Kick-off: six-axis arc welding arm

Our customer rents out complete welding cells to fabrication shops. A cell stays on site for a few months, is run by people who didn't buy it, and then goes on a truck to the next shop. They want a floor-standing six-axis MIG/MAG arm that arrives with its wire feeder, spool and torch on board. We plan 1,200 a year at a mid-market price.

Targets:
- Reach: 1,800 mm from the main vertical axis to the wrist centre, with smooth straight seams out to there.
- Payload: 20 kg including the torch, centred up to 100 mm ahead of the tool flange and 60 mm to the side.
- Travel: 300° about the base; wrist bend of 120° each way.
- Speed: 150°/s on the three main axes, 300°/s on the wrist axes.
- Repeatability: ±0.1 mm at the wire.
- Welding: 350 A at 60 % duty, 1.2 mm wire, 15 kg spool to EN ISO 544 BS 300.
- Mass: 320 kg at most with a full spool, lifted in one piece.
- The arm stays put when power fails.
- A 60 N knock on the nozzle stops the robot, and the torch returns to its place.
- The torch cable mustn't catch on fixtures. A fitter changes it with hand tools.

It bolts to the cell's 20 mm steel floor plate with four M16 on a 300 mm square. The existing cabinet gives 200 V servo outputs, 24 V for brakes and a stop loop. Its leads end in a size 24 B industrial connector, a 70-95 welding plug and a 6 mm gas hose.

Expect spatter, grinding dust, 0 to 45 °C and rough handling.

The maker is a machine builder with a good machine shop. It can't grind gear teeth after hardening, and it can't heat-treat aluminium.

## Design

I number the axes from the floor up: J1 turns the turret on the base, J2 is the shoulder, J3 the elbow, J4 rolls the forearm, J5 bends the wrist and J6 turns the torch.

**How long an arm for 1,800 mm**

An arm that only just reaches 1,800 mm is straight there, and near straight the joint speeds run away on a linear seam. So I want a bent elbow at the target. The shoulder sits 150 mm ahead of J1, the lower arm is 790 mm long, and the forearm is 1,040 mm long with its line 250 mm above J3. Elbow to wrist is then √(250² + 1,040²) = 1,070 mm, and full stretch is 150 + 790 + 1,070 = 2,010 mm. At 1,800 mm and shoulder height the elbow is still about 56° from straight.

The 250 mm rise lets the torch cable run straight from the feeder into the forearm, over the J3 drive.

**Where cable, feeder and spool go**

A torch cable outside the forearm is cheaper, but it swings wide whenever J4 or J6 turns, and rental users will hook it on a clamp. I run it through the middle: a 44 mm pipe through J4, an open gap beside a one-sided wrist, and a 46 mm bore in the flange. Drive tubes nested round the cable from the elbow would need bigger bores and bearings at J4, so I leave them out. The J5 and J6 motors lie in a closed bay on the forearm's side, and their reduction gears sit in a cheek on the same side.

The feeder sits behind the elbow, so the torch cable crosses only the wrist. The spool could go there too, but at full stretch 15 kg there, about 0.6 m out, adds 88 N m to J2, which has little to spare. It goes on a stand on the turret, and a loose liner takes the wire over J2 and J3.

Arm harness and welding cable rise through a 62 mm tube in the middle of J1. Outside the base they would wrap round it over 340° of travel.

**Torque, axis by axis**

J2 at full stretch: the payload gives 20 × 9.81 × 1.96 = 385 N m at the flange face. With the arm's own weight, and the torch counted on top of the 20 kg, I estimate 1,375 N m. An 11 N m motor through 161:1 gives 1,771 before losses, and the cycloidal reducer is rated at 1,500. A spring balancer would ease the drive, but it adds mass and something to maintain. I leave it out.

J3, on the same basis, needs about 495 N m from a 500 N m reducer. With the torch inside the 20 kg and the load 100 mm out, I estimate about 475. That is the tightest drive on the arm. Gravity doesn't turn J1; a 24/84 gear pair and a hollow 36.75:1 reducer give 820 N m for acceleration. These three reducers contain their own main bearings, so no separate slewing ring is needed.

At the wrist, the load's lever about J5 is √(200² + 60²) = 209 mm, or 41 N m. J4 sees the same with the wrist bent square.

- J4: 1.27 N m × 67.8 = 86, about 78 after losses. It runs in a back-to-back pair of 100 × 125 bearings. A jolt that I put at 600 N m, over 65 mm between their load centres, is 9.2 kN on a ring with a static rating of about 27.
- J5: 1.91 N m × 82 × 0.44 = 69, rated at 66, in a 70 × 100 crossed roller bearing.
- J6: needs 196 N × 0.06 m = 12 N m and has 42, in a 60 × 76 crossed roller bearing.

The hypoid pairs in J5 and J6 waste about half their power. In return they give 82:1 and 50:1 in one stage within a slim cheek.

**Gears we can't grind**

Hardening distorts teeth, and we can't grind them afterwards. J4 has three spur stages. Its last wheel is split, and four springs twist the halves apart with 25 N m, so that mesh can be cut loose and still run without play up to that load. The first two stages are bought with ground teeth. The mitre pair in the wrist head is shimmed after hardening, and the hypoid sets are bought as lapped pairs.

**Castings, sheet and covers**

At 1,200 a year, sand patterns pay and big dies don't, and cores make the closed gear rooms. The base is cast iron; turret and lower arm are ductile iron. Beyond the elbow a kilogram costs J2 up to 19 N m, so elbow housing, forearm, cheek and head are A356. They are used as cast, so the M6 threads at the J3 reducer and the forearm's root are about three diameters deep. The five covers are flame-retardant ABS mouldings. Socket brackets, panel, tray and spool stand are laser-cut steel.

**When the torch hits something**

A rigid torch would bend its neck. Mine sits on three balls on a 73 mm circle, held by a 434 N spring. The nozzle is 304 mm ahead of the balls. From the side, tipping over two balls takes 434 × 18.25 / 304 = 26 N, and over one ball 52 N. The tilt opens one of two switches in the stop loop.

To change the torch cable, the fitter slackens four cone-point screws, draws the mount off, and unplugs and unscrews the cable behind it. The spring stays caged, and a pin restores the angle.

**Wiring**

Welding at 350 A and 60 % duty is 350 × √0.6 = 271 A continuous, carried to the feeder by 95 mm² of copper. Inside J1's tube it becomes ten 10 mm² strands in an open braid, which can twist. The wrist has its own harness, in the 12 mm gap between torch pipe and J4 spindle, and it unplugs at the elbow.

**Building it**

The base stands on an open stand so that harnesses can be pulled from below. Then come J1 reducer, turret, J2 reducer with the turret motors, and lower arm. Elbow and forearm are built on the bench and bolted on together. Wrist, wrist motors, feeder, torch, harnesses, covers and spool follow. Four M10 eyes in the base lift the folded robot.

**Check against the brief**

The model that follows still lacks six changes, and they hold up its release: a cover over spool and guide, a thinner spool hub, a holder for the wire liner, a softer stage in the torch, less play in J1's gears, and closer stops on J3.

- Reach: met, 2,010 mm; smooth seams are to be tested.
- Payload: held on paper at J1 and the wrist. J2 at 1,375 of 1,500 N m and J3, the closest, at 475 of 500 rest on estimated weights, so weighed parts must show it; moving it at speed is to be tested. J2's reducer is a special with wide discs, and its supplier must confirm 1,500 N m.
- Travel: J1 met, 340° for 300°. J5 met, 140° each way for 120°. A side bracket on the torch would hold it to 110° unless J6 first turned the bracket away from the cheek, and the brief needs nothing there, so the adapter is plain. It reaches 53 mm to the side, and the cheek's neck stands back 54 mm. At 120° the adapter still passes the neck's edge by over 5 mm. Near 140° only that 1 mm is left, and the neck is used as cast, so the gap there is to be checked on the first castings.
- Speed: to be confirmed from the motors' torque curves. I set 175 to 195°/s on the main axes and 360°/s or more at the wrist. One axis at a time, that needs up to 4,920 rpm (60 rpm × 82), well above the motors' rated speed. J5 also turns J6's gears, so at 300°/s on both, J6's motor may need (50 + 50) × 50 = 5,000 rpm.
- Repeatability: missed on paper, and to be tested. Hardened and left unground, the first two J4 stages would leave about 1.4 minutes of arc, which is ±0.1 mm at 510 mm. That would hold only if load kept the teeth on one side, and where all the weight beyond J4 hangs straight below its axis, J4 carries almost none. So those two stages have ground teeth, which cost more. With 0.05 mm of play in each mesh, on wheels of 35 mm radius, they still leave 0.05 / 35 × (1 + 1 / 3.11) / 7 = 0.00027 rad, or 0.9 minutes: ±0.07 mm. J1's motor gears add 0.16 / 84 / 36.75 × 1,800 = 0.09 mm, or ±0.05. Together they exceed ±0.1 mm, so J1's gears must mesh closer.
- Welding: EN ISO 544 allows the spool a 50.5 mm bore, so the 51 mm hub must be thinner; the feeder's cable is sized for 271 A, but the torch cable's heat at 45 °C has to be worked out, and the torch's temperature is to be tested. Guarding and clearances round the live wire still need a check. Protection from touch is missed: the wire lies bare and live on an open spool, so spool and guide must get an insulating cover. How it clears the arm, opens for a new spool and lets the wire out has to be worked out.
- Mass: met, at an estimated 250 + 34 = 284 kg for 320; the changes above must fit in the rest. The four lifting eyes are rated at 230 kg each in a straight pull, and less at an angle; the lift is to be tested.
- Power failure: every axis motor has a spring-applied brake; holding is to be tested.
- Knock: missed when it comes straight onto the nozzle's end, where I estimate 150 N, or the spring's whole 434 N if the push points at the middle of the balls. From the side, 52 N at most starts the tilt, but the switch may need about 60 N to open; that and the return to place are to be tested. A spring weak enough for that would let the torch tip from the side at 60 × 18.25 / 304 = 3.6 N, so the torch must get a softer stage of its own that slides back end-on and opens the stop loop below 60 N. Whether it fits, and stays shut at full acceleration, is still to be shown.
- Torch cable: changing it with hand tools is met. It is enclosed or close to the arm throughout; snagging is to be tested.
- Dust, spatter, heat and rough handling: the gear rooms are sealed; the rest is to be tested, and the motors' makers must confirm their torque at 45 °C.
- Floor bolts and connectors: met in size, with four M16 on a 300 mm square and 24 B, 70-95 and 6 mm sockets; the cabinet's contact layout must be asked of the customer.
- Price: not costed; quotes are needed before release.

Some weak spots stay open. The torch cable has only about 7 mm of spare length at full J5 bend, so its length needs a close tolerance. The wire liner has about 30 mm; its slack loops out to the left, where it can catch, so it needs a holder. At the end of J3's travel the welding cable bends to about 62 mm, which misses the usual 75. Strands that break there would overheat, so J3's stops must move in until the cable keeps 75 mm; the angle has to be worked out. A crash into J1's end stop at speed bends the pin, which is then changed; whether it still stops the arm has to be worked out. Spool stand, post and tray are too long to tumble, so their edges are brushed.

design.py (build123d, millimetres) builds the pieces and their assembly, and ends with product, the parts list, where each made piece names the folder of its shop programs. Its other words: bodies: what moves as one, the first standing still; joins: how the copies of a body hold; joints: a tree, each at 0 in the pose drawn; couples: gears, screws, belts and cables; cables: drawn only; order: each copy with the way it comes from, and how far; show: about six seconds of the product at work; stands: false if it is held, hung or bolted down; mounted: what a wall, door or bench holds; yearly: how many are made in a year; spec: the ratings, loads, sizes and flows of such a product; drives: what moves each axis; tools: tool points with their payload; harnesses: wires and cables with their ends, holds and runs, cut to length; tolerances: datums, sizes and fits that matter, by piece. Part 1 of 6:

FILE: design.py
"""Six-axis arc welding arm with a hollow wrist, wire feeder, spool and torch.

Each link has its own frame on its axis: x forward, y to the robot's left, z up. Round pieces stand along z.
"""

import math
from bisect import bisect
from collections import defaultdict, namedtuple
from functools import cache
from itertools import accumulate

from build123d import *


# ---------------------------------------------------------------- axes
SHOULDER_X, SHOULDER_Z = 150, 450
LOWER_ARM = 790
ELBOW_RISE = 250
FOREARM = 1040
WRIST = 100
POSE = {"J1": -90, "J2": 19, "J3": -8, "J4": 6, "J5": -35, "J6": 0}
# J3 counts against the lower arm; together with J2 it covers its 458 degrees against the floor.
TRAVEL = {"J1": (-170, 170), "J2": (-95, 165), "J3": (-90, 165), "J4": (-200, 200), "J5": (-140, 140), "J6": (-270, 270)}
SPEED = {"J1": 195, "J2": 175, "J3": 180, "J4": 360, "J5": 360, "J6": 550}

CENTRE = [(0, 0)]
SHOULDER = [(SHOULDER_X, SHOULDER_Z)]
ELBOW = [(0, LOWER_ARM)]
ROLL = [(0, ELBOW_RISE)]

# ---------------------------------------------------------------- shop standards
DRAFT = math.tan(math.radians(1.5))
STOCK = 3  # on cast faces that are machined
PRESS = 0.04  # interference of a press fit, on the shaft
SNUG = 0.01  # interference of a k5 seat in a small bearing
SLIP = 0.04  # clearance of a pilot, off the shaft
LEAD_IN = 0.4
SHIM = 0.3  # as drawn; each is picked from a set in steps of 0.02, to set a mesh or to nip a bearing's ring by 0.03
CLAMP_GAP = 0.3  # left open for each ring in a stack, so that the screws clamp the bearing
DOWEL, DOWEL_PLAY, DOWEL_IN = 6, 0.05, 11  # a dowel is pressed so far into one piece, and has play in the other
PIN_PLAY = 0.02  # of the small dowels that set an axis or the tool point
DIAMOND = (0.8, 1.4)  # a diamond pin's relief, along and across the line to its pilot, in diameters; it leaves two lands a quarter as wide as the pin
DIAMOND_PRESS = 0.016  # the middle of p6, from 3 to 6 mm
DIAMOND_HEADS, DIAMOND_ROOM = {6: (8, 9), 4: (5, 6)}, 0.3  # diameter and height of the head, by shank; the room over it in its blind hole
PITCH = {3: 0.5, 4: 0.7, 5: 0.8, 6: 1, 8: 1.25, 10: 1.5, 12: 1.75, 16: 2}
CLEARANCE = {3: 3.4, 4: 4.5, 5: 5.5, 6: 6.6, 8: 9, 10: 11, 12: 13.5, 16: 18}
CAP_HEAD = {3: (5.5, 2.5), 4: (7, 3), 5: (8.5, 4), 6: (10, 5), 8: (13, 6), 10: (16, 8), 12: (18, 10), 16: (24, 14)}  # ISO 4762: head, key
SHEET, HEAVY_SHEET = 4, 6
STAND_SHEET = 8  # the spool's stand
WASHER = 1.6  # ISO 7089, M6 and M8
BEND_R, BEND_K = {SHEET: 5, HEAVY_SHEET: 8, STAND_SHEET: 9}, 0.38
SETBACK, HEAVY_SETBACK, STAND_SETBACK = (BEND_R[t] + t - math.pi / 4 * (BEND_R[t] + BEND_K * t) for t in (SHEET, HEAVY_SHEET, STAND_SHEET))  # from a square bend's line to its outer corner
CORD, GLAND_DEEP, GLAND_WIDE = 2, 1.5, 2.7  # O-rings are squeezed by a quarter and fill 78 % of their seats
COVER_WALL = 3
COVER_FILLET = COVER_WALL / 2  # in the mouldings' inside corners
STANDING = (Align.CENTER, Align.CENTER, Align.MIN)
HANGING = (Align.CENTER, Align.CENTER, Align.MAX)


# ---------------------------------------------------------------- places and patterns
def at(axis, level, u=0, v=0):
    """The point at that level along an axis; u and v are the other two coordinates, in the order x, y, z."""
    return Vector({"X": (level, u, v), "Y": (u, level, v), "Z": (u, v, level)}[axis[-1]])


def way(side):
    return at(side, -1 if side[0] == "-" else 1)


def seat(side, level, spot=(0, 0), turn=0):
    """A place on a face, with z toward that side."""
    return Plane(at(side, level, *spot), x_dir=at(side, 0, 1, 0), z_dir=way(side)).location * Rot(0, 0, turn)


def polar(radius, angle, about=(0, 0)):
    return about[0] + radius * math.cos(math.radians(angle)), about[1] + radius * math.sin(math.radians(angle))


def ring(count, across, start=0, about=(0, 0)):
    return [polar(across / 2, start + 360 * k / count, about) for k in range(count)]


def grid(us, vs):
    return [(u, v) for u in us for v in vs]


def oblong(u0, u1, v0, v1, r=0):
    return [(u0, v0, r), (u1, v0, r), (u1, v1, r), (u0, v1, r)]


def both_sides(half):
    """An outline from its half on the side of positive u."""
    return half + [(-u, v, r) for u, v, r in half[::-1] if u]


# ---------------------------------------------------------------- outlines and bodies
def corner_arcs(corners, inset=0):
    """Start, middle, end and signed radius of the arc at each corner (u, v, radius) of an outline moved in by inset."""
    points = [Vector(u, v) for u, v, _ in corners]
    sense = math.copysign(1, sum(a.cross(b).Z for a, b in zip(points, points[1:] + points[:1])))
    arcs = []
    for k, p in enumerate(points):
        a, b = (p - points[k - 1]).normalized(), (points[(k + 1) % len(points)] - p).normalized()
        turn = math.atan2(a.cross(b).Z, a.dot(b))
        hand = math.copysign(1, turn)
        p = p + Vector(-a.Y - b.Y, a.X + b.X) * (sense * inset / (1 + a.dot(b)))
        r = max(corners[k][2] - inset * hand * sense, 0.5) if corners[k][2] else 0
        reach = r * math.tan(abs(turn) / 2)
        arcs.append((p - a * reach, p + (b - a).normalized() * (r / math.cos(turn / 2) - r), p + b * reach, r * hand))
    return arcs


def outline(axis, level, corners, inset=0):
    arcs = [([at(axis, level, p.X, p.Y) for p in arc[:3]], arc[3]) for arc in corner_arcs(corners, inset)]
    edges = []
    for (points, r), (following, _) in zip(arcs, arcs[1:] + arcs[:1]):
        edges += [Edge.make_three_point_arc(*points)] if r else []
        edges.append(Edge.make_line(points[2], following[0]))
    return Wire(edges)


def prism(axis, low, high, corners, inset=0):
    return Solid.extrude(Face(outline(axis, low, corners, inset)), at(axis, high - low))


def lofted(axis, sections, inset=0, smooth=False):
    """A body through sections (level, corners)."""
    return Solid.make_loft([outline(axis, level, corners, inset) for level, corners in sections], not smooth)


def slab(axis, low, high, corners, parting, edge=0, inset=0):
    """An outline with draft both ways from the parting, rounded at the ends that lie away from it."""
    levels = [low, parting, high] if low < parting < high else [low, high]
    solid = Solid.make_loft([outline(axis, h, corners, inset + abs(h - parting) * DRAFT) for h in levels], True)
    ends = [f for f in solid.faces().filter_by(GeomType.PLANE) if any(abs(f.center().dot(way(axis)) - h) < 1e-3 for h in (low, high) if h != parting)]
    return solid.fillet(edge, [e for f in ends for e in f.edges()]) if edge else solid


def rod(axis, start, end, spot, d, d_end=None):
    """A cylinder, or a cone if its far end differs."""
    plane = Plane(at(axis, start, *spot), z_dir=at(axis, end - start))
    return Solid.make_cone(d / 2, d_end / 2, abs(end - start), plane) if d_end is not None else Solid.make_cylinder(d / 2, abs(end - start), plane)


def faceted(points, facets, inset=0):
    """The convex body behind planes, each laid through three of the named points."""
    middle = sum((Vector(p) for p in points.values()), Vector()) / len(points)
    solid = Solid.make_box(800, 800, 800, Plane(middle - Vector(400, 400, 400)))
    for facet in facets:
        a, b, c = (Vector(points[name]) for name in facet)
        normal = (b - a).cross(c - a).normalized()
        normal *= math.copysign(1, normal.dot(a - middle))
        solid = solid.split(Plane(a - normal * inset, z_dir=normal), Keep.BOTTOM)
    return solid


def cut_facets(points):
    """Takes the corner beyond three points off the part that is being built, on its left and on its right."""
    for side in (1, -1):
        a, b, c = (Vector(x, side * y, z) for x, y, z in points)
        normal = (b - a).cross(c - a)
        split(bisect_by=Plane(a, z_dir=normal * math.copysign(1, side * normal.Y)), keep=Keep.BOTTOM)


def egg(x, half, right, left, fullness):
    """A section across x: half as high at y = 0, round out to the left and fuller out to the right, with draft."""
    edges = []
    for wide, power in ((left, 2), (right, fullness)):
        lean = DRAFT * abs(wide)
        turns = [k * math.pi / 400 for k in range(401)]
        rise = [math.sin(t) ** (2 / power) if 0 < k < 400 else 0 for k, t in enumerate(turns)]
        fine = [Vector(x, wide * r, (half - lean * r) * math.copysign(abs(math.cos(t)) ** (2 / power), math.cos(t))) for t, r in zip(turns, rise)]
        run = [0, *accumulate((b - a).length for a, b in zip(fine, fine[1:]))]
        spots = [(bisect(run, s := run[-1] * k / 12) - 1, s) for k in range(1, 12)]
        points = [fine[0], *(fine[i] + (fine[i + 1] - fine[i]) * ((s - run[i]) / (run[i + 1] - run[i])) for i, s in spots), fine[-1]]
        ways = [Vector(0, sign * wide, -lean).normalized() * (run[-1] / 12) for sign in (1, -1)]
        edges.append(Edge.make_spline(points, ways, parameters=list(range(13)), scale=False))
    return Wire(edges)


def flowing(rows, count=24):
    """A smooth body through egg sections, taken at even steps on curves that never overshoot the rows."""
    rates = [[(v - u) / (b[0] - a[0]) for u, v in zip(a, b)] for a, b in zip(rows, rows[1:])]
    slopes = [rates[0], *([2 * p * q / (p + q) if p * q > 0 else 0 for p, q in zip(a, b)] for a, b in zip(rates, rates[1:])), rates[-1]]
    sections = []
    for i in range(count):
        x = rows[0][0] + (rows[-1][0] - rows[0][0]) * i / (count - 1)
        k = min(bisect([row[0] for row in rows], x), len(rows) - 1) - 1
        h = rows[k + 1][0] - rows[k][0]
        t = (x - rows[k][0]) / h
        weights = ((1 + 2 * t) * (1 - t) ** 2, t * t * (3 - 2 * t), t * (1 - t) ** 2 * h, t * t * (t - 1) * h)
        sections.append(egg(*(sum(w * v for w, v in zip(weights, values)) for values in zip(rows[k], rows[k + 1], slopes[k], slopes[k + 1]))))
    return Solid.make_loft(sections)


# ---------------------------------------------------------------- machined features
# Each runs along an axis from start, on the tool's side, to end.
Cut = namedtuple("Cut", "kind name axis start end spots size cored", defaults=[0])


def faced(name, side, level, corners, stock=STOCK + 2):
    """A flat inside an outline whose corners have the cutter's radius."""
    return Cut("face", name, side[1], level + (stock if side[0] == "+" else -stock), level, corners, 2 * min(c[2] for c in corners))


def bored(name, axis, start, end, spots, d, cored=0):
    return Cut("bore", name, axis, start, end, spots, d, cored)


def sealed(name, axis, start, end, spots, d, cored=0):
    """A pilot bore with an O-ring's seat at its mouth."""
    floor = start + math.copysign(GLAND_DEEP, end - start)
    return bored("O-ring seat", axis, start, floor, spots, d + 2 * GLAND_WIDE, cored), bored(name, axis, floor, end, spots, d, cored)


def drilled(name, axis, start, end, spots, d):
    return Cut("drill", name, axis, start, end, spots, d)


def sunk(name, axis, start, end, spots, d):
    return Cut("sink", name, axis, start, end, spots, d)


def reamed(name, axis, start, end, spots, d):
    return Cut("ream", name, axis, start, end, spots, d)


def jig_reamed(name, axis, start, end, spots, d):
    """Reamed to the foot of the drilled hole."""
    return Cut("jig", name, axis, start, end, spots, d)


def tapped(name, axis, start, end, spots, d):
    return Cut("tap", name, axis, start, end, spots, d)


def pilot_hole(cut):
    """Diameter of the drill that goes before a tap or reamer, and how much deeper it goes."""
    if cut.kind == "tap":
        return round(cut.size - PITCH[cut.size], 2), 2 * PITCH[cut.size]
    return (round(cut.size - 0.21, 1), int(cut.kind == "ream")) if cut.kind in ("ream", "jig") else (cut.size, 0)


def machine(cuts):
    """Takes the features out of the part that is being built."""
    for cut in cuts:
        if cut.kind == "face":
            add(prism(cut.axis, cut.start, cut.end, cut.spots), mode=Mode.SUBTRACT)
            continue
        r, depth = cut.size / 2, abs(cut.end - cut.start)
        wall = [(r + LEAD_IN, 0), (r, LEAD_IN), (r, depth)] if cut.kind == "bore" else [(r, 0), (r, depth)]
        if cut.kind in ("drill", "tap", "ream", "jig"):
            d, more = pilot_hole(cut)
            wall += [(d / 2, depth), (d / 2, depth + more)] if more else []
            depth += more + d / 2 * math.tan(math.radians(20))
        section = Face(Wire.make_polygon([(u, 0, -v) for u, v in [(0, 0), *wall, (0, depth)]]))
        hole, side = Solid.revolve(section, 360, Axis.Z), "+-"[cut.start < cut.end] + cut.axis
        add([seat(side, cut.start, spot) * hole for spot in cut.spots], mode=Mode.SUBTRACT)


def thread(d, start, end, pitch=None, male=False, axis="Z", spot=(0, 0)):
    return {"male": male, "d": d, "pitch": pitch or PITCH[d], "from": list(at(axis, start, *spot)), "to": list(at(axis, end, *spot))}


def threads_of(cuts):
    return [thread(c.size, c.start, c.end, axis=c.axis, spot=spot) for c in cuts if c.kind == "tap" for spot in c.spots]


# ---------------------------------------------------------------- turned pieces and gears
# outside, inside: (diameter, z) from the lower end up; screwed: (d, pitch, from, to, male); grooves: (root diameter, from, to).
Round = namedtuple("Round", "outside inside cuts screwed grooves", defaults=[(), (), (), ()])
# thin: what each tooth lacks of half a pitch; a mesh has the sum of its two gears' as backlash.
Teeth = namedtuple("Teeth", "module count low high thin", defaults=[0.08])
# The wrist's own gears are hardened after their teeth are cut, so each mesh has room for what the quench adds; the ground flanks of J4's first two stages do with half
FINE, GROUND, RING_THIN = 0.05, 0.025, 0.2


def steps(z, *lands):
    """A stepped profile from z upward; each land is (diameter, z at its end)."""
    starts = [z] + [end for _, end in lands]
    return [point for (d, end), start in zip(lands, starts) for point in ((d, start), (d, end))]


def chamfered(profile, outward):
    """The profile with a lead-in on each square edge; outward is 1 for the outside and -1 for a bore."""
    far = -1000 * outward
    points, result = [(far, profile[0][1]), *profile, (far, profile[-1][1])], []
    for (d0, z0), (d, z), (d1, z1) in zip(points, points[1:], points[2:]):
        if z0 == z and d1 == d and (d - d0) * outward > 3 * LEAD_IN:
            result += [(d - 2 * LEAD_IN * outward, z), (d, z + LEAD_IN)]
        elif z1 == z and d0 == d and (d - d1) * outward > 3 * LEAD_IN:
            result += [(d, z - LEAD_IN), (d - 2 * LEAD_IN * outward, z)]
        else:
            result.append((d, z))
    return result


def half_section(outside, inside=()):
    bore = chamfered(inside, -1) if inside else [(0, outside[0][1]), (0, outside[-1][1])]
    return Face(Wire.make_polygon([(d / 2, 0, z) for d, z in chamfered(outside, 1) + bore[::-1]]))


def turn(shape):
    """Adds a turned body, with its grooves and holes, to the part that is being built."""
    revolve(half_section(shape.outside, shape.inside), Axis.Z)
    for root, low, high in shape.grooves:
        revolve(Face(outline("Y", 0, oblong(root / 2, root, low, high))), Axis.Z, mode=Mode.SUBTRACT)
    machine(shape.cuts)


def turned(shape):
    with BuildPart() as piece:
        turn(shape)
    return piece.part


def tip_circle(teeth):
    return teeth.module * (teeth.count + 2)


def centres(a, b):
    return a.module * (a.count + b.count) / 2


def half_gap(teeth, radius):
    """Half the angle of a 20 degree involute tooth gap at that radius."""
    pressure, pitch_r = math.radians(20), teeth.module * teeth.count / 2
    roll = math.acos(min(pitch_r * math.cos(pressure) / radius, 1))
    return (math.pi * teeth.module / 4 + teeth.thin / 2) / pitch_r + math.tan(roll) - roll - math.tan(pressure) + pressure


def hob(teeth):
    """Cuts the gaps of a spur gear; a tooth stands on +x."""
    m, count = teeth.module, teeth.count
    root, base, top = m * (count / 2 - 1.25), m * count / 2 * math.cos(math.radians(20)), m * (count / 2 + 1.1)
    flank = lambda r, side: Vector(*polar(r, 180 / count + side * math.degrees(half_gap(teeth, r))), teeth.low)
    foot = max(root, base)
    edges = [Edge.make_three_point_arc(*(flank(r, side) for r in (foot, (foot + top) / 2, top))) for side in (1, -1)]
    edges += [Edge.make_line(flank(root, side), flank(foot, side)) for side in (1, -1) if base > root]
    edges += [Edge.make_line(flank(root, 1), flank(root, -1)), Edge.make_three_point_arc(*(flank(top, side) for side in (1, 0, -1)))]
    gap = Solid.extrude(Face(Wire(edges)), (0, 0, teeth.high - teeth.low))
    with PolarLocations(0, count):
        add(gap, mode=Mode.SUBTRACT)


def meshing(teeth, spot, mate, mate_spot, mate_turn):
    """How far a gear is turned so that its teeth lie in the gaps of its mate."""
    toward = math.degrees(math.atan2(spot[1] - mate_spot[1], spot[0] - mate_spot[0]))
    return (toward + 180 + ((toward - mate_turn) * mate.count + 180) / teeth.count) % (360 / teeth.count)


# ---------------------------------------------------------------- sheet pieces
# holes: (d, spots); bends: (from, to, angle), the outermost first; what lies left of the line folds, upward if the angle is positive.
Flat = namedtuple("Flat", "thickness corners holes bends windows", defaults=[(), ()])


def fold(solid, thickness, start, end, angle):
    along = (Vector(end) - Vector(start)).normalized()
    left = Vector(-along.Y, along.X)
    allowance = math.radians(abs(angle)) * (BEND_R[thickness] + BEND_K * thickness)
    near = Plane(Vector(start) - left * allowance / 2, z_dir=left)
    fixed, flap = solid.split(near, Keep.BOTTOM), solid.split(near.offset(allowance), Keep.TOP)
    hinge = Axis(near.origin + Vector(0, 0, thickness + BEND_R[thickness] if angle > 0 else -BEND_R[thickness]), along * math.copysign(1, angle))
    knee = Solid.revolve(max(fixed.faces(), key=lambda f: f.center().dot(left)), abs(angle), hinge)
    return fixed.fuse(knee, flap.translate(-left * allowance).rotate(hinge, abs(angle))).solid()


def sheet_piece(flat, cuts=()):
    with BuildPart() as piece:
        extrude(Face(outline("Z", 0, flat.corners)), flat.thickness, dir=(0, 0, 1))
        for d, spots in flat.holes:
            with Locations(*spots):
                Hole(d / 2)
        for window in flat.windows:
            add(prism("Z", 0, flat.thickness, window), mode=Mode.SUBTRACT)
        for bend in flat.bends:
            add(fold(piece.solid(), flat.thickness, *bend), mode=Mode.REPLACE)
        machine(cuts)
    return piece.part


# ---------------------------------------------------------------- bought drive units
# Flanged AC servos with their screws on circles of 145, 100 and 70. The flange face is z = 0 and the shaft points up.
Servo = namedtuple("Servo", "name rating frame flange pilot circle screw shaft reach key stator brake encoder grams amps plugs")
LARGE = Servo("Large", "2.5 kW, 8 N m", 130, 14, 110, 145, 8, 24, 40, 8, 120, 46, 32, (7200, 2300, 1900, 400), 11, ("M23 6", "M17 7"))
MEDIUM = Servo("Medium", "1 kW, 4 N m", 90, 10, 80, 100, 6, 14, 32, 5, 92, 34, 24, (3000, 1000, 950, 250), 5, ("M17 6", "M12 8"))
SMALL = Servo("Small", "0.6 kW, 1.91 N m", 60, 7, 50, 70, 5, 9, 30, 3, 83, 29, 20, (1105, 365, 350, 90), 3.8, ("Mini-Fit 2x3", "Micro-Fit 2x3"))
LONG = LARGE._replace(name="Long", rating="3 kW, 11 N m", stator=138, brake=42, encoder=22, grams=(9100, 2900, 1900, 350), amps=15)
SEALED = SMALL._replace(name="Sealed", rating="0.4 kW, 1.27 N m, IP67", stator=66, grams=(850, 280, 350, 90), amps=2.5, plugs=MEDIUM.plugs)  # J4's stands in the open
PILOT_HEIGHT, SHAFT_SHOULDER = 3, 5
DRAW_SCREWS = {LONG: (8, 40), MEDIUM: (5, 45)}  # each goes through an input gear into the shaft's tapped centre

# Cycloidal reducers. The carrier's face is z = 0; the case flange ends at "seat", and the input is on top.
# nose: how far the unit reaches past z = 0, into the link that it turns; heads: where its case screws bear.
# J2 has the 208 section of a 1000 N m unit, but is 105 long for that one's 80: its discs and crank bearings are 1.75 times as wide.
Reducer = namedtuple("Reducer", "name rating ratio flange seat body length carrier spigot case_screws case_screw carrier_screws carrier_screw hub grams heads nose", defaults=[0, 0])
SWING = Reducer("J1", "hollow, size 100, 980 N m", 36.75, 270, 67, 250, 72, 180, 120,
                [p for k, p in enumerate(ring(16, 236)) if k not in (0, 1, 5, 14, 15)], 10, ring(9, 142), 12, 96, (8600, 8400, 900, 800))
LIFT = Reducer("J2", "size 150, wide discs, 1500 N m", 161, 208, 22, 176, 73, 148, 70, ring(16, 194, 11.25), 8, ring(12, 120, 15), 10, 40, (5700, 10900, 300, 560), 10, 32)
RAISE = Reducer("J3", "size 50, 500 N m", 161, 170, 18, 140, 55, 116, 56, ring(12, 160, 15), 6, ring(9, 90), 8, 25, (2700, 3300, 120, 200), 11)


def servo_screws(servo, about=(0, 0)):
    return ring(4, servo.circle, 45, about)


def key_top(servo):
    """From the shaft's axis to the top of its DIN 6885 key."""
    return servo.shaft / 2 + 0.4 * servo.key


def keyway(servo, low, high):
    return prism("Z", low, high, oblong(0, key_top(servo) + 0.2, -servo.key / 2, servo.key / 2))


def rotor_cuts(servo):
    return [tapped("draw screw", "Z", servo.reach, servo.reach - 3 * d, CENTRE, d) for kind, (d, _) in DRAW_SCREWS.items() if kind is servo]


def sockets(servo):
    """Mouth, width and height of the power socket and of the encoder socket. They stand on the +y side."""
    power, signal = -servo.stator - servo.brake / 2, -servo.stator - servo.brake - servo.encoder / 2
    if servo is SMALL:
        return ((14, 37, -servo.stator + 24), 17, 12), ((14, 29, signal), 14, 10)
    size = max(servo.frame // 5 + 4, 22)
    mouth = size - servo.frame / 3
    return ((mouth, servo.frame / 2 + size / 2 + 1, power), size, size), ((mouth, servo.frame * 0.38 + size / 2, signal), min(size - 6, servo.encoder), size - 4)


def socket_block(servo, which):
    (x, y, z), wide, high = sockets(servo)[which]
    if servo is SMALL:  # these open outward, the others toward +x
        return prism("Y", 14, y, oblong(x - high / 2, x + high / 2, z - wide / 2, z + wide / 2, 1))
    return prism("Y", servo.frame * 0.25, y + high / 2, oblong(x - high, x, z - wide / 2, z + wide / 2, 2))


def servo_section(across, corner):
    h = across / 2
    return both_sides([(h - corner, -h, 0), (h, corner - h, 0), (h, h - corner, 0), (h - corner, h, 0)])


def make_servo_stator(servo):
    with BuildPart() as stator:
        add(prism("Z", -servo.stator, 0, servo_section(servo.frame, servo.frame * 0.085)))
        with Locations(*[(*p, -servo.flange) for p in ring(4, servo.circle + servo.frame * 0.1, 45)]):  # room for the screws
            Cylinder(CAP_HEAD[servo.screw][0] / 2 + servo.frame * 0.06, servo.stator, align=HANGING, mode=Mode.SUBTRACT)
        if servo is SMALL:
            add(socket_block(servo, 0))
        Cylinder((servo.pilot - SLIP) / 2, PILOT_HEIGHT, align=STANDING)
        add(rod("Z", -servo.stator + 8, -servo.flange - 4, (0, 0), servo.frame * 0.5 + 1), mode=Mode.SUBTRACT)
        Hole((servo.shaft + 0.06) / 2)
        with Locations(*servo_screws(servo)):
            Hole(CLEARANCE[servo.screw] / 2)
    return stator.part


def make_servo_rotor(servo):
    with BuildPart() as rotor:
        add(rod("Z", -servo.stator - servo.brake - 8, servo.reach, (0, 0), servo.shaft))
        chamfer(rotor.edges().sort_by(Axis.Z)[-1], 0.5)
        add(rod("Z", PILOT_HEIGHT + 0.5, SHAFT_SHOULDER, (0, 0), servo.shaft + 4))
        add(rod("Z", -servo.stator + 8.1, -servo.flange - 4.1, (0, 0), servo.frame * 0.5))  # magnets
        add(rod("Z", -servo.stator - 8, -servo.stator - 2, (0, 0), servo.frame * 0.6))  # brake disc
        add(rod("Z", -servo.stator - servo.brake - 8, -servo.stator - servo.brake - 6, (0, 0), servo.frame * 0.4))  # code disc
        add(prism("Z", servo.reach * 0.45, servo.reach - 1, oblong(0, key_top(servo), 0.01 - servo.key / 2, servo.key / 2 - 0.01)))
        machine(rotor_cuts(servo))
    return rotor.part


def make_servo_brake(servo):
    with BuildPart() as brake:
        across = servo.frame - 4 * (servo is SMALL)
        add(prism("Z", -servo.stator - servo.brake, -servo.stator, servo_section(across, across * 0.3)))
        if servo is not SMALL:
            add(socket_block(servo, 0))
        add(rod("Z", -servo.stator - 8.2, -servo.stator, (0, 0), servo.frame * 0.6 + 2), mode=Mode.SUBTRACT)
        add(rod("Z", -servo.stator - servo.brake, 0, (0, 0), servo.shaft + 4), mode=Mode.SUBTRACT)
    return brake.part


def make_servo_encoder(servo):
    top = -servo.stator - servo.brake
    with BuildPart() as encoder:
        add(rod("Z", top - servo.encoder, top, (0, 0), servo.frame * 0.66))
        fillet(encoder.edges().sort_by(Axis.Z)[0], 4)
        add(socket_block(servo, 1))
        add(rod("Z", top - 10, top, (0, 0), servo.frame * 0.4 + 4), mode=Mode.SUBTRACT)
    return encoder.part


def races(reducer):
    """Where the two angular-contact main bearings lie along the axis."""
    return (8 - reducer.nose, 20 - reducer.nose), (reducer.length - 20, reducer.length - 8)


def make_main_bearing(reducer):
    return turned(Round(steps(0, (reducer.carrier + 14, 12)), steps(0, (reducer.carrier - 12, 12))))


def make_reducer_case(r):
    with BuildPart() as case:
        if r is SWING:
            turn(Round(steps(2, (r.body, 42), (r.flange, r.seat), (SWING_PILOT - SLIP, r.length)), steps(2, (r.carrier + 1, r.length)), SWING_CASE_CUTS))
        else:
            holes = [drilled("case screws", "Z", 0, r.seat, r.case_screws, CLEARANCE[r.case_screw])]
            holes += [sunk("heads", "Z", 0, r.heads, r.case_screws, CAP_HEAD[r.case_screw][0] + 1.5)] * (not r.nose)
            nose = [(r.body, r.heads)] if r.nose else []
            turn(Round(steps(2 - r.nose, *nose, (r.flange, r.seat), (r.body - SLIP, r.length)), steps(2 - r.nose, (r.carrier + 1, r.length)), holes))
        add([rod("Z", low, high, (0, 0), r.carrier + 14) for low, high in races(r)], mode=Mode.SUBTRACT)
    return case.part


def carrier_dowel(r):
    """Between two screws. The pilot centres the link and a diamond pin here clocks it, so that the axis keeps its zero."""
    return -round(math.hypot(*r.carrier_screws[0])), 0


def diamond_hole(shank, face, spot):
    """The blind hole that shuts in the head of a diamond pin standing on that face."""
    head, height = DIAMOND_HEADS[shank]
    return reamed("diamond pin", "Z", face, face + height + DIAMOND_ROOM, [spot], head + DOWEL_PLAY)


def carrier_cuts(r):
    dowel = diamond_hole(DOWEL, -r.nose, carrier_dowel(r))
    if r is SWING:
        return [dowel, drilled("carrier screws", "Z", r.length, -5, r.carrier_screws, CLEARANCE[12]), sunk("heads", "Z", r.length, SWING_HEADS, r.carrier_screws, 20)]
    return [dowel, tapped("carrier screws", "Z", -r.nose, 22 - r.nose, r.carrier_screws, r.carrier_screw)]


def make_reducer_carrier(r):
    low = -4 - r.nose
    inside = steps(low, (73 if r is SWING else r.hub / 2, r.length - 30), (r.hub + 0.06, r.length))
    grooves = [(r.carrier - 12.06, low - 0.03, high + 0.03) for low, high in races(r)]
    with BuildPart() as carrier:
        turn(Round(steps(low, (r.spigot - SLIP, -r.nose), (r.carrier, r.length)), inside, carrier_cuts(r), grooves=grooves))
        if r is SWING:  # the track of the input sleeve's bearing
            add(rod("Z", r.length - 16.03, r.length - 7.97, (0, 0), r.hub + 10.06), mode=Mode.SUBTRACT)
        else:  # the cap that keeps the grease in
            add(rod("Z", low, low + 8, (0, 0), r.hub))
    return carrier.part


SWING_PILOT, SWING_HEADS, SLEEVE_TOP = 210, 58, 77
SLEEVE_SCREWS = ring(6, 85)
SWING_CASE_CUTS = [tapped("case screws", "Z", SWING.seat, SWING.seat - 22, SWING.case_screws, SWING.case_screw)]
SWING_SLEEVE = Round(steps(43, (SWING.hub, 56), (SWING.hub + 10, 64), (SWING.hub, SLEEVE_TOP)), steps(43, (74, SLEEVE_TOP)),
                     [tapped("gear screws", "Z", SLEEVE_TOP, SLEEVE_TOP - 13, SLEEVE_SCREWS, 5)])


def make_swing_sleeve():
    return turned(SWING_SLEEVE)


INPUT_REACH, INPUT_TEETH_LONG = 43, 18  # how far an input gear goes into its reducer, and its toothed end


def input_gear_end(reducer, motor_face):
    return motor_face - ARM_FACE - reducer.length + INPUT_REACH


def make_input_gear(reducer, servo, motor_face):
    """The reducer's own input gear, in the motor's frame. It slides onto the keyed shaft, and the draw screw clamps it on the shaft's shoulder."""
    end = input_gear_end(reducer, motor_face)
    with BuildPart() as gear:
        turn(Round(steps(SHAFT_SHOULDER, (reducer.hub, end - INPUT_TEETH_LONG), (reducer.hub / 2 - 1, end)),
                   steps(SHAFT_SHOULDER, (servo.shaft + SLIP / 2, servo.reach + 1), (CLEARANCE[DRAW_SCREWS[servo][0]], end))))
        add(keyway(servo, 0, servo.reach), mode=Mode.SUBTRACT)
    return gear.part


# ---------------------------------------------------------------- standard parts
def make_screw(d, length, low_head=False):
    head, key = CAP_HEAD[d]
    high = 0.6 * d if low_head else d
    with BuildPart() as screw:
        Cylinder(head / 2, high, align=STANDING)
        Cylinder(d / 2, length, align=HANGING)
        ends = screw.edges().filter_by(GeomType.CIRCLE).sort_by(Axis.Z)
        chamfer([ends[0], ends[-1]], d / 10)
        with BuildSketch(Plane.XY.offset(high)):
            RegularPolygon(key / 2, 6, major_radius=False)
        extrude(amount=-0.55 * high, mode=Mode.SUBTRACT)
    return screw.part


def make_set_screw(d, length, point=0.12):
    with BuildPart() as screw:
        Cylinder(d / 2, length, align=HANGING)
        chamfer(screw.edges().sort_by(Axis.Z)[0], point * d)
        with BuildSketch():
            RegularPolygon(d / 4, 6, major_radius=False)
        extrude(amount=-d / 2, mode=Mode.SUBTRACT)
    return screw.part


def make_washer(bore, outside, thick):
    with BuildPart() as washer:
        Cylinder(outside / 2, thick, align=STANDING)
        Hole(bore / 2)
    return washer.part


def make_wave_washer(bore, outside, strip):
    """Three waves, drawn 0.2 higher than their room."""
    rise = (WAVE_ROOM + 0.2 - strip) / 2
    rims = [Edge.make_spline([Vector(*polar(d / 2, a), rise * (1 - math.cos(math.radians(3 * a)))) for a in range(0, 360, 10)], periodic=True, parameters=list(range(37))) for d in (bore, outside)]
    with BuildPart() as washer:
        add(Solid.extrude(Face.make_surface_from_curves(*rims), (0, 0, strip)))
    return washer.part


def make_o_ring(bore):
    with BuildPart() as o_ring:
        Torus((bore + CORD) / 2, CORD / 2)
    return o_ring.part


LOCK_NUT = (15, 25, 5)  # KM2


def make_lock_nut():
    bore, outside, high = LOCK_NUT
    with BuildPart() as nut:
        turn(Round([(outside - 4, 0), (outside, 1.2), (outside, high)], steps(0, (bore, high))))
        with PolarLocations(outside / 2, 4):
            Box(4, 4, 2 * high, mode=Mode.SUBTRACT)
    return nut.part


def make_needle_bearing(size):
    """A drawn cup (shaft, outside, width) whose needles run on the hardened shaft."""
    shaft, outside, width = size
    return turned(Round(steps(0, (outside + PRESS, width)), steps(0, (shaft + SLIP, width))))


def make_race(size, outer):
    """One ring of a bearing (bore, outside, width). The rolling elements are a ridge on the inner ring."""
    bore, outside, width = size
    middle, ridge = (bore + outside) / 4 + (0.03 if outer else -0.03), min(width / 4, (outside - bore) / 10)
    edge = outside / 2 if outer else bore / 2
    lead = -0.3 if outer else 0.3
    with BuildPart() as race:
        with BuildSketch(Plane.XZ):
            with BuildLine():
                Polyline((edge + lead, 0), (middle, 0), (middle, width / 2 - ridge), (middle + ridge, width / 2), (middle, width / 2 + ridge),
                         (middle, width), (edge + lead, width), (edge, width - 0.3), (edge, 0.3), close=True)
            make_face()
        revolve(axis=Axis.Z)
    return race.part


def make_seal(size):
    """A lip seal (shaft, bore, width), its air side on z = 0."""
    shaft, bore, width = size
    section = [(0.3, 0), (0.93, 0), (1, 0.1), (1, 1), (0.74, 1), (0.74, 0.3), (0.4, 0.3), (0.4, 0.95), (0.23, 0.95), (0, 0.76), (0, 0.68), (0.25, 0.3)]
    with BuildPart() as seal:
        with BuildSketch(Plane.XZ):
            with BuildLine():
                Polyline(*[((shaft + a * (bore - shaft)) / 2, b * width) for a, b in section], close=True)
            make_face()
        revolve(axis=Axis.Z)
    return seal.part


def make_eye_bolt():  # DIN 580 M8
    with BuildPart() as bolt:
        Cylinder(4, 13, align=HANGING)
        Cylinder(10, 3, align=STANDING)
        add(rod("Z", 3, 6, (0, 0), 19.5, 5))
        with Locations(Location((0, 0, 18.2), (90, 0, 0))):
            Torus(14, 4)
    return bolt.part


def make_grease_nipple():  # DIN 71412 A M6
    with BuildPart() as nipple:
        turn(Round([*steps(-5.5, (6, 3)), (4.5, 5), (6.5, 7.5), (6.5, 8.5), (4, 10.5)]))
        with BuildSketch():
            RegularPolygon(3.5, 6, major_radius=False)
        extrude(amount=3)
    return nipple.part


CLIP_BAND, CLIP_TAB = 3, 2


def clip_reach(bore):
    """From a P-clip's screw to the middle of its loop."""
    return bore / 2 + 10


def make_clip(bore):
    """A rubber-lined P-clip: its screw is at the origin, and the bundle runs along y."""
    middle = (clip_reach(bore), bore / 2 + CLIP_BAND + 1.5)
    with BuildPart() as clip:
        add(prism("Z", 0, CLIP_TAB, oblong(-5.4, 7, -7, 7, 5)))
        add(prism("Y", -6, 6, [(5.5, 0.5, 0), (7, 1.6, 0), (middle[0], 1.6, 0), (middle[0], 4, 0), (5.5, 3, 0)]))
        add(rod("Y", -7.5, 7.5, middle, bore + 2 * CLIP_BAND))
        add([rod("Y", -8, 8, middle, bore), rod("Z", -1, 4, (0, 0), 6.4)], mode=Mode.SUBTRACT)
    return clip.part


# ---------------------------------------------------------------- base
BASE_HALF, BASE_TOP, BASE_WALL, BASE_ROOF = 171.5, 165, 11, 135
FOOT_TOP, FOOT_SEAT = 25, 22
FLOOR_BOLTS = grid((-150, 150), (-150, 150))
BASE_SECTIONS = [(-STOCK, [(-160, -129, 14), (104, -129, 14), (204, 0, 160), (104, 129, 14), (-160, 129, 14)]),
                 (BASE_TOP + STOCK, [(-152, -120, 14), (56, -120, 14), (186, 0, 126), (56, 120, 14), (-152, 120, 14)])]
BASE_SLOPE = [(-175, 88, 0), (-110, 178, 0), (-175, 178, 0)]  # the sloping rear edge
SHELF = [(90, -75, 5), (178, -36, 12), (178, 36, 12), (90, 75, 5)]
SHELF_LOW = 138
GUSSET = [(z, [(90, -wide, 0), (nose, -30, 6), (nose, 30, 6), (90, wide, 0)]) for z, nose, wide in ((108, 126, 48), (SHELF_LOW + 1, 168, 66))]
BASE_FACET = [(-26, 120.3, BASE_TOP), (-118, 100, BASE_TOP), (-118, 122, 136)]  # three points of the facet at each rear corner
STOP_SCREWS, STOP_RADIUS = grid((158,), (-24, 24)), 145
STOP_FOOT_D, STOP_FOOT = 25, 20
PANEL_X, PANEL_WINDOW = -153, oblong(-94, 94, 40, 98, 10)
PANEL_SCREWS = grid((-103, 0, 103), (32, 106))
MAIN_SOCKET, WELD_SOCKET, GAS_SOCKET = (-20, 69), (75, 82), (75, 52)
MAIN_CUTOUT, MAIN_SOCKET_SCREWS = (112, 35), grid((-65, 65), (-16, 16))  # of a heavy-duty bulkhead housing of size 24 B
BATTERY_BOX, BATTERY_FACE, BATTERY_HALF, BATTERY_SCREWS = (0, 72), 140, 27.5, grid((-17, 17), (-36, 36))  # in the left wall
SOCKET_SCREWS = [(MAIN_SOCKET[0] + u, MAIN_SOCKET[1] + v) for u, v in MAIN_SOCKET_SCREWS]
TUBE_OD, TUBE_ID = 70, 62
BASE_CLIPS, EARTH_SCREW, BASE_CLIP_SEAT = [(-26, -92), (-42, 92)], (-112, -94), 84
EARTH_WASHER = 0.7
BASE_POSTS = [*BASE_CLIPS, EARTH_SCREW]
# The robot is slung, folded, from four DIN 580 M10 eyes of 230 kg, which come out once it stands. Their rings of 45 turn 3.7 clear of the wall.
TRANSPORT_HOLES, FLANGE_TOP = grid((-80, 80), (-153, 153)), 19
EYE_SEATS = [sunk("eye seats", "Z", FLANGE_TOP + 1, FLANGE_TOP - 2, TRANSPORT_HOLES, 26)]
FOOT_DOWELS, BASE_PORT, BASE_PORT_FACE, BASE_PORT_END = grid((-155, 155), (-122, 122)), (30, 146), -121.5, -46
FOOT_RELIEFS = [oblong(-65, 65, -185, -135, 10), oblong(-65, 65, 135, 185, 10), oblong(157, 200, -50, 50, 10)]
BASE_CUTS = [
    drilled("fixture holes, opened for the carrier screws later", "Z", BASE_TOP + STOCK, BASE_ROOF - 1, SWING.carrier_screws, 8.5),
    faced("underside", "-Z", 0, oblong(-240, 240, -205, 205, 31.5)),
    drilled("floor bolts", "Z", 0, FOOT_TOP + 1, FLOOR_BOLTS, CLEARANCE[16]),
    *(faced("relief between the feet", "-Z", 5, corners) for corners in FOOT_RELIEFS),
    reamed("floor dowels", "Z", 0, FOOT_TOP + 1, FOOT_DOWELS, 8),
    tapped("transport holes", "Z", 0, FLANGE_TOP + 4, TRANSPORT_HOLES, 10),
    sunk("clip and earth seats", "Z", BASE_CLIP_SEAT - STOCK, BASE_CLIP_SEAT, BASE_POSTS, 24),
    tapped("clip and earth screws", "Z", BASE_CLIP_SEAT, BASE_CLIP_SEAT + 11, BASE_POSTS, 6),
    faced("reducer face", "+Z", BASE_TOP, oblong(-200, 245, -150, 150, 31.5)),
    sunk("washer seats", "Z", FOOT_TOP + 1, FOOT_SEAT, FLOOR_BOLTS, 32),
    bored("stop pin seat", "Z", BASE_TOP, BASE_TOP - STOP_FOOT - 0.2, [(STOP_RADIUS, 0)], STOP_FOOT_D),
    *sealed("carrier pilot", "Z", BASE_TOP, BASE_TOP - 5, CENTRE, SWING.spigot),
    bored("tube seat", "Z", BASE_TOP - 5, BASE_TOP - 22, CENTRE, TUBE_OD + 2 * SLIP),
    bored("cable way", "Z", BASE_TOP - 22, BASE_ROOF - 1, CENTRE, TUBE_ID),
    tapped("carrier screws", "Z", BASE_TOP, BASE_ROOF - 4, SWING.carrier_screws, SWING.carrier_screw),
    reamed("carrier dowel", "Z", BASE_TOP, BASE_TOP - DOWEL_IN - 1, [carrier_dowel(SWING)], DOWEL),
    tapped("stop screws", "Z", BASE_TOP, BASE_TOP - 17, STOP_SCREWS, 8),
    drilled("grease way", "Z", BASE_TOP - 5, BASE_PORT[1] - 2, [(BASE_PORT[0], BASE_PORT_END)], 6),
    tapped("grease nipple", "Y", BASE_PORT_FACE, BASE_PORT_FACE + 8, [BASE_PORT], 6),
    drilled("grease way", "Y", BASE_PORT_FACE + 8, BASE_PORT_END, [BASE_PORT], 5),
    faced("panel seat", "+Z", 26, oblong(PANEL_X - 21, PANEL_X, -145, 145, 10), 94),
    tapped("panel screws", "X", PANEL_X, PANEL_X + 10, PANEL_SCREWS, 5),
    faced("battery box seat", "+Z", 26, oblong(-55, 55, BATTERY_FACE, BATTERY_FACE + 21, 10), 94),
    tapped("battery box screws", "Y", BATTERY_FACE, BATTERY_FACE - 8, [(BATTERY_BOX[0] + u, BATTERY_BOX[1] + v) for u, v in BATTERY_SCREWS], 4),
]


@cache
def base_casting():
    pad = [(98, 98, 8), (BASE_HALF, 108, 8), (BASE_HALF, 157, 5), (157, BASE_HALF, 5), (108, BASE_HALF, 8)]
    with BuildPart() as base:
        add(lofted("Z", BASE_SECTIONS))
        add(prism("Y", -140, 140, BASE_SLOPE), mode=Mode.SUBTRACT)
        cut_facets(BASE_FACET)
        add(slab("Z", -STOCK, FLANGE_TOP, oblong(-164, 164, -168, 168, 20), -STOCK, 3))
        add(slab("Z", 10, 118, oblong(-40, 40, 112, BATTERY_FACE + 4.8, 5), 10))
        with PolarLocations(0, 4):
            add(slab("Z", -STOCK, FOOT_TOP, pad, -STOCK, 2))
        add(slab("Z", SHELF_LOW, BASE_TOP + STOCK, SHELF, SHELF_LOW))
        add(lofted("Z", GUSSET))
    return base.part


def base_core():
    with BuildPart() as core:
        add(lofted("Z", BASE_SECTIONS, BASE_WALL))
        add(Pos(BASE_WALL + 2, 0, 0) * prism("Y", -140, 140, BASE_SLOPE), mode=Mode.SUBTRACT)
        add(slab("Z", -STOCK - 1, BASE_ROOF, oblong(PANEL_X + 14, 250, -150, 150), -STOCK - 1), mode=Mode.INTERSECT)
        add([rod("Z", BASE_CLIP_SEAT - 2, BASE_ROOF + 1, spot, 18, 24) for spot in BASE_POSTS], mode=Mode.SUBTRACT)
        add(prism("X", PANEL_X - 12, PANEL_X + 25, PANEL_WINDOW))
        add(seat("+Y", BATTERY_FACE, BATTERY_BOX) * prism("Z", -36, 10, oblong(-BATTERY_HALF, BATTERY_HALF, -BATTERY_HALF, BATTERY_HALF, 10), -2))
    return core.part


def make_base():
    with BuildPart() as base:
        add(base_casting())
        add(base_core(), mode=Mode.SUBTRACT)
        machine(BASE_CUTS + EYE_SEATS)
    return base.part


# ---------------------------------------------------------------- turret
TURRET_LOW = BASE_TOP + SWING.seat
TURRET_D, LEDGE_TOP, LEDGE_Y, DECK_TOP, DECK_SEAT, GEAR_ROOM = 300, 250, -66, 294, 288, 268
GEAR_BORE, GEAR_ROOF, GEAR_HOOD_D, GEAR_HOOD_TOP = 178, 254, 190, 261.5  # beyond the deck a cast hood shuts the centre gear in, under the arm's way
CENTRE_TEETH, SWING_TEETH = Teeth(2, 84, 0, 12), Teeth(2, 24, 0, 18)
SWING_MOTOR = polar(centres(CENTRE_TEETH, SWING_TEETH), 112.5)
SWING_PINION_Z = 30  # from the motor's face to the teeth
ARM_FACE = -72  # the reducers' output faces
LIFT_SEAT, LIFT_FLOOR, LIFT_MOTOR_Y = ARM_FACE + LIFT.seat, ARM_FACE + LIFT.length + 1, 21
LIFT_DRUM_D, LIFT_DRUM_Y, LIFT_SEAL_SEAT = 191, 14, 15  # round the reducer's input end, under the cover

UPRIGHT = [(42, 240, 6), (168, 240, 20), (258, 318, 60), (258, 558, 107.5), (42, 558, 107.5)]
BUFFER_WAY = [(172, 230, 0), (300, 230, 0), (300, 420, 0), (240, 366, 90), (172, 336, 16)]  # its end stops J2
DECK_SECTIONS = [(LEDGE_TOP - 11, [(*polar(170, 60 * k), 146) for k in range(6)]),
                 (DECK_TOP + 2, [(200, 0, 200), (150, 180, 110), (-128, 180, 40), (-150, 0, 200), (-100, -150, 110), (130, -150, 110)])]
APRON = [(150, 262, 4), (180, 256, 10), (253, 320, 55), (253, 473, 3), (237, 473, 3), (237, 335, 40), (150, 280, 4)]
APRON_EDGE = [(22, 490, 0), (104, 330, 0), (104, 240, 0), (200, 240, 0), (200, 490, 0)]
APRON_X, LUG_X, LUG_TOP = 250, -151, 291
SCALLOP, SCALLOP_D, SCALLOP_TOP = polar(251, 57), 200, 266  # in the deck's left flank
COVER_SCREWS = [(34, 424), (58, 374)]
COVER_TAB_SCREWS = grid((-141,), (42, 88))
STAND_SCREWS = grid((25, 65, 105), (268,))
EYE_SPOT, EYE_SEAT = (SHOULDER_X, -19), 556  # the eye lifts the turret with its drives, not the whole robot
HARNESS_WAY, WELD_WAY = (100, 287), (70, 289)
LIFT_STOP_SPOT = (4, -54)  # the post that the buffer meets when the arm leans back
LEDGE_RELIEF = TURRET_LOW + 10  # room for the arm while the buffer gives
LOW_SCREWS = [(x, y) for x, y in SWING.case_screws if x < -1 and y < LEDGE_Y]
HIGH_SCREWS = [spot for spot in SWING.case_screws if spot not in LOW_SCREWS]
TURRET_STOP = polar(STOP_RADIUS, 180)  # its screw's head meets the stop pin at 173 degrees either way
LIFT_PLUGS = ring(2, 160, 90, SHOULDER[0])
OUTRIGGER_SCREWS = [(80, -112), (104, -88)]
TURRET_PLUG, TURRET_PLUG_SEAT = (22, 264), 152
TURRET_CLIP, TURRET_CLIP_SEAT = (0, 445), 42
TUBE_SEAL, LIFT_SEAL = (TUBE_OD, 85, 8), (LIFT.hub, 62, 7)
TURRET_VENTS = [polar(57, a) for a in (22, 170, 215, 248)]
DECK_SOCKET, DISH_SOCKET = ((68, 163), -25), ((227, 43), 215)  # the corner of a socket's bracket, and the way that its foot points
DECK_FOOT, DISH_FOOT = (61, 74), (20, 33)  # from there to its screws; the foot on the deck bridges the cable ways


def socket_bracket_screws(corner, angle, foot):
    return [polar(reach, angle, corner) for reach in foot]


TURRET_CUTS = [
    tapped("fixture holes and grease vents", "Z", DECK_TOP, GEAR_ROOM - 3, TURRET_VENTS, 8),
    faced("reducer face", "-Z", TURRET_LOW, oblong(-220, 220, -180, 180, 31.5), 8),
    *sealed("case pilot", "Z", TURRET_LOW, TURRET_LOW + 7, CENTRE, SWING_PILOT, 170),
    bored("gear room", "Z", TURRET_LOW + 7, GEAR_ROOF, CENTRE, GEAR_BORE, 110),
    bored("seal seat", "Z", GEAR_ROOM, GEAR_ROOM + TUBE_SEAL[2], CENTRE, TUBE_SEAL[1]),
    bored("cable way", "Z", GEAR_ROOM + TUBE_SEAL[2], DECK_TOP + 1, CENTRE, TUBE_OD + 2),
    drilled("case screws", "Z", TURRET_LOW, LEDGE_TOP, SWING.case_screws, CLEARANCE[10]),
    tapped("stop screw", "Z", TURRET_LOW, TURRET_LOW + 19, [TURRET_STOP], 10),
    faced("J1 motor seat", "+Z", DECK_SEAT, oblong(SWING_MOTOR[0] - 70, SWING_MOTOR[0] + 68, SWING_MOTOR[1] - 68, 200, 10), 7),
    faced("cover seat", "+Z", LUG_TOP, oblong(-175, -112, -10, 135, 10)),
    faced("outrigger seat", "+Z", LEDGE_TOP - 4, oblong(62, 140, -150, -74, 10)),
    faced("socket bracket seat", "+Z", LUG_TOP, oblong(54, 175, 108, 195, 10)),
    tapped("socket bracket screws", "Z", LUG_TOP, LUG_TOP - 9, socket_bracket_screws(*DECK_SOCKET, DECK_FOOT), 5),
    bored("J1 motor pilot", "Z", DECK_SEAT, DECK_SEAT - 4, [SWING_MOTOR], LARGE.pilot),
    bored("pinion room", "Z", DECK_SEAT - 4, DECK_SEAT - SWING_PINION_Z - SWING_TEETH.high - 2, [SWING_MOTOR], 58),
    faced("relief for the arm", "+Z", LEDGE_RELIEF, oblong(-150, -78, -140, LEDGE_Y - 4, 10), 8),
    sunk("case screw heads", "Z", DECK_TOP + 1, LEDGE_TOP - 5, HIGH_SCREWS, 18),
    sunk("low screw heads", "Z", LEDGE_TOP + 1, LEDGE_RELIEF - 1, LOW_SCREWS, 18),
    sunk("J2 stop seat", "Z", DECK_TOP + 1, LUG_TOP, [LIFT_STOP_SPOT], 26),
    tapped("J2 stop", "Z", LUG_TOP, LUG_TOP - 16, [LIFT_STOP_SPOT], 12),
    tapped("J1 motor screws", "Z", DECK_SEAT, DECK_SEAT - 13, servo_screws(LARGE, SWING_MOTOR), LARGE.screw),
    tapped("cover tab screws", "Z", LUG_TOP, LUG_TOP - 11, COVER_TAB_SCREWS, 5),
    tapped("outrigger screws", "Z", TURRET_LOW, LEDGE_TOP + 2, OUTRIGGER_SCREWS, 6),
    faced("eye seat", "+Z", EYE_SEAT, oblong(105, 195, -75, 25, 10)),
    tapped("lifting eye", "Z", EYE_SEAT, EYE_SEAT - 13.5, [EYE_SPOT], 8),
    faced("J2 reducer face", "-Y", LIFT_SEAT, oblong(25, 280, 330, 580, 10)),
    *sealed("J2 reducer seat", "Y", LIFT_SEAT, LIFT_FLOOR, SHOULDER, LIFT.body),
    tapped("J2 case screws", "Y", LIFT_SEAT, LIFT_SEAT + 21, [(SHOULDER_X + x, SHOULDER_Z + z) for x, z in LIFT.case_screws], LIFT.case_screw),
    *(sunk("harness way", "Y", start, end, [HARNESS_WAY], 30) for start, end in ((-100, 30), (176, 28))),
    *(sunk("weld cable way", "Y", start, end, [WELD_WAY], 22) for start, end in ((-100, 30), (176, 28))),
    faced("J2 motor seat", "+Y", LIFT_MOTOR_Y, oblong(60, 232, 368, 540, 10)),
    bored("J2 motor pilot", "Y", LIFT_MOTOR_Y, LIFT_MOTOR_Y - 4, SHOULDER, LARGE.pilot),
    bored("J2 seal seat", "Y", LIFT_MOTOR_Y - 4, LIFT_MOTOR_Y - LIFT_SEAL_SEAT, SHOULDER, LIFT_SEAL[1]),
    bored("J2 input way", "Y", LIFT_MOTOR_Y - LIFT_SEAL_SEAT, LIFT_FLOOR - 1, SHOULDER, 50),
    tapped("J2 motor screws", "Y", LIFT_MOTOR_Y, LIFT_MOTOR_Y - 13, servo_screws(LARGE, SHOULDER[0]), LARGE.screw),
    sunk("J2 grease port seats", "Y", LIFT_DRUM_Y + 1, LIFT_DRUM_Y - 2, LIFT_PLUGS, 11),
    tapped("J2 grease ports", "Y", LIFT_DRUM_Y - 2, LIFT_FLOOR - 3, LIFT_PLUGS, 6),
    sunk("grease inlet seat", "Y", TURRET_PLUG_SEAT + 17, TURRET_PLUG_SEAT, [TURRET_PLUG], 18),
    tapped("grease inlet", "Y", TURRET_PLUG_SEAT, TURRET_PLUG_SEAT - 14, [TURRET_PLUG], 8),
    drilled("grease way", "Y", TURRET_PLUG_SEAT - 14, 80, [TURRET_PLUG], 6),
    faced("cover face", "+Y", 1, oblong(APRON_X, APRON_X + 21, 310, 490, 10), 110),
    tapped("cover screws", "X", APRON_X, APRON_X - 16, COVER_SCREWS, 5),
    faced("stand seat", "+Z", LEDGE_TOP, oblong(LUG_X - 21, LUG_X, -30, 145, 10), 46),
    tapped("stand screws", "X", LUG_X, LUG_X + 20, STAND_SCREWS, 10),
    faced("clip seat", "+Y", -13, oblong(TURRET_CLIP_SEAT - 21, TURRET_CLIP_SEAT, TURRET_CLIP[1] - 40, TURRET_CLIP[1] + 26, 10), 26),
    tapped("clip screw", "X", TURRET_CLIP_SEAT, TURRET_CLIP_SEAT + 11, [TURRET_CLIP], 6),
]


@cache
def turret_casting():
    x, z = SHOULDER[0]
    with BuildPart() as disc:
        add(rod("Z", TURRET_LOW - 10, LEDGE_TOP + 2, (0, 0), TURRET_D))
        add(slab("Y", -160, 160, oblong(-200, 200, TURRET_LOW - 6, LEDGE_TOP), 0), mode=Mode.INTERSECT)
    with BuildPart() as deck:
        add(lofted("Z", DECK_SECTIONS))
        add(slab("Y", LEDGE_Y, 200, oblong(-250, 250, 200, DECK_TOP), 0), mode=Mode.INTERSECT)
        add(rod("Z", 200, DECK_TOP, SCALLOP, SCALLOP_D) & slab("Y", 60, 200, oblong(0, 200, 210, SCALLOP_TOP + 2), 200), mode=Mode.SUBTRACT)
    with BuildPart() as hood:
        add(rod("Z", LEDGE_TOP - 10, GEAR_HOOD_TOP - 1, (0, 0), GEAR_HOOD_D))
        fillet(hood.edges().sort_by(Axis.Z)[-1], 7)
        add(slab("Y", -GEAR_HOOD_D, 0, oblong(-200, 200, TURRET_LOW, GEAR_HOOD_TOP), 0), mode=Mode.INTERSECT)
    with BuildPart() as apron:
        add(slab("Y", 0, 110, APRON, 0))
        add(prism("X", 100, 300, APRON_EDGE), mode=Mode.SUBTRACT)
    with BuildPart() as upright:
        add(slab("Y", LIFT_SEAT - STOCK, 0, UPRIGHT, 0, 4))
        add(slab("Y", -60, -37, BUFFER_WAY, -60), mode=Mode.SUBTRACT)
        add(slab("Y", -12, 12, oblong(TURRET_CLIP_SEAT - STOCK, 63, TURRET_CLIP[1] - 13, TURRET_CLIP[1] + 13, 4), 0))
    with BuildPart() as turret:
        add(disc.part)
        add(deck.part)
        add(hood.part)
        add(upright.part)
        add(apron.part)
        add(rod("Y", 0, LIFT_DRUM_Y, (x, z), LIFT_DRUM_D, LIFT_DRUM_D - 3))
        add(slab("Y", 0, LIFT_DRUM_Y, oblong(x + 60, APRON_X - 8, z - 65, z, 4), 0))
        add(slab("Y", 0, LIFT_MOTOR_Y + STOCK, oblong(x - 69, x + 69, z - 69, z + 69, 38), 0))
        add(slab("Y", 0, 125, oblong(LUG_X - 4, -80, 252, DECK_TOP - 0.5, 4), 0))
        add(slab("Y", -15, 15, oblong(-STOP_RADIUS - 12, -125, TURRET_LOW - 5, 260, 2), 0))  # boss of the stop screw
        add(rod("Y", LIFT_SEAT - 4, LIFT_FLOOR - STOCK, (x, z), LIFT.body - 5, LIFT.body - 9), mode=Mode.SUBTRACT)
    return turret.part


def turret_core(past=0):
    with BuildPart() as core:
        add(rod("Z", TURRET_LOW - 8 - past, GEAR_ROOM, (0, 0), GEAR_BORE - 4))
        add(prism("Z", GEAR_ROOF - STOCK, GEAR_ROOM, oblong(-100, 100, -100, LEDGE_Y + 8)), mode=Mode.SUBTRACT)
    return core.part


def make_turret():
    with BuildPart() as turret:
        add(turret_casting())
        add(turret_core(), mode=Mode.SUBTRACT)
        machine(TURRET_CUTS)
    return turret.part


SHOULDER_WALL = 3.5
COVER_FRONT = APRON_X + SHOULDER_WALL
COVER_PLAN = [(z, [(COVER_FRONT, -60, 0), (COVER_FRONT, corner, 8), (110, side, 330), (rear + 14, side - 22, 95), (rear, -60, 0)])
              for z, corner, side, rear in ((230, 164, 214, -140), (350, 194, 238, -134), (470, 218, 250, -128), (600, 214, 236, -118))]
COVER_ROOF = [(y, [(285, 200, 0), (285, brow, 0), (knee, top - 4, r), (-96, top, 60), (-175, 470, 0), (-175, 200, 0)])
              for y, brow, knee, r, top in ((-80, 420, 224, 90, 526), (2, 423, 212, 104, 556), (100, 428, 196, 125, 572), (190, 429, 180, 142, 572), (280, 428, 168, 150, 562))]
COVER_RIM = [(2, 640, 0), (2, 474, 0), (64, 338, 22), (300, 334, 0), (300, 640, 0)]  # seen from the front
COVER_SKIRT = [(270, 335, 0), (185, 335, 20), (130, 377, 25), (-85, 377, 15), (-112, LUG_TOP, 0), (-200, LUG_TOP, 0), (-200, 640, 0), (270, 640, 0)]  # from the side


def shoulder_cover_form(inset=0):
    sides, roof = lofted("Z", COVER_PLAN, inset, True), lofted("Y", COVER_ROOF, inset, True)
    with BuildPart() as form:
        add(sides)
        add(roof, mode=Mode.INTERSECT)
        if inset:  # behind the crease
            split(bisect_by=Plane.ZX.offset(-10))
            fillet([e for e in form.edges() if all(skin.shell().distance_to(e @ 0.5) < 0.01 for skin in (sides, roof))], SHOULDER_WALL / 2)
    return form.part


def shoulder_cover_extent():
    with BuildPart() as extent:
        add(prism("X", 200, 280, COVER_RIM))
        add(prism("X", -210, 200, oblong(2, 300, 250, 640)))
        add(prism("Y", -10, 310, COVER_SKIRT), mode=Mode.INTERSECT)
    return extent.part


def shoulder_cover_tab():
    return prism("Z", LUG_TOP, LUG_TOP + SHOULDER_WALL, [(-149, 2, 0), (-120, 2, 0), (-120, 104, 0), (-147.3, 100, 6)])


SHOULDER_COVER_CUTS = [drilled("front screws", "X", COVER_FRONT, APRON_X - 1, COVER_SCREWS, CLEARANCE[5]),
                       drilled("tab screws", "Z", LUG_TOP, LUG_TOP + SHOULDER_WALL + 1, COVER_TAB_SCREWS, CLEARANCE[5])]


def shoulder_cover_shell():
    with BuildPart() as cover:
        add(shoulder_cover_form())
        add(shoulder_cover_extent(), mode=Mode.INTERSECT)
        add(shoulder_cover_tab())
        add(shoulder_cover_form(SHOULDER_WALL), mode=Mode.SUBTRACT)
    return cover.part


def make_shoulder_cover():
    with BuildPart() as cover:
        add(shoulder_cover_shell())
        machine(SHOULDER_COVER_CUTS)
    return cover.part


# ---------------------------------------------------------------- lower arm
ARM_IN, ARM_OUT, ARM_PARTING, ARM_WALL = -78, -135, -101, 7.5
ARM_SEAT = ARM_OUT + 1.5
ARM_OUTLINE = [(-103, -106, 104), (137, -106, 104), (-2, 449, 620), (108, 756, 70), (66, 882, 80), (-64, 882, 80), (-197, 320, 950)]
ARM_HOLLOW = (105, 705)
ARM_WEB, LIFT_WEB = -98, -122  # where the screws of J3 and J2 bear
LIFT_FACE = ARM_FACE - LIFT.nose
FIXTURE_SEAT, FIXTURE_HEAD = LIFT_FACE - 11, 20  # it ends in the drill's point of 118 degrees
RAISE_BUFFER, RAISE_BUFFER_D = (78, 74), 32  # on the elbow housing; it meets the head of a stop screw in the arm just past each end of J3
RAISE_BUFFER_HIGH = RAISE.seat - 1  # it passes over the bosses that the stop screws stand on
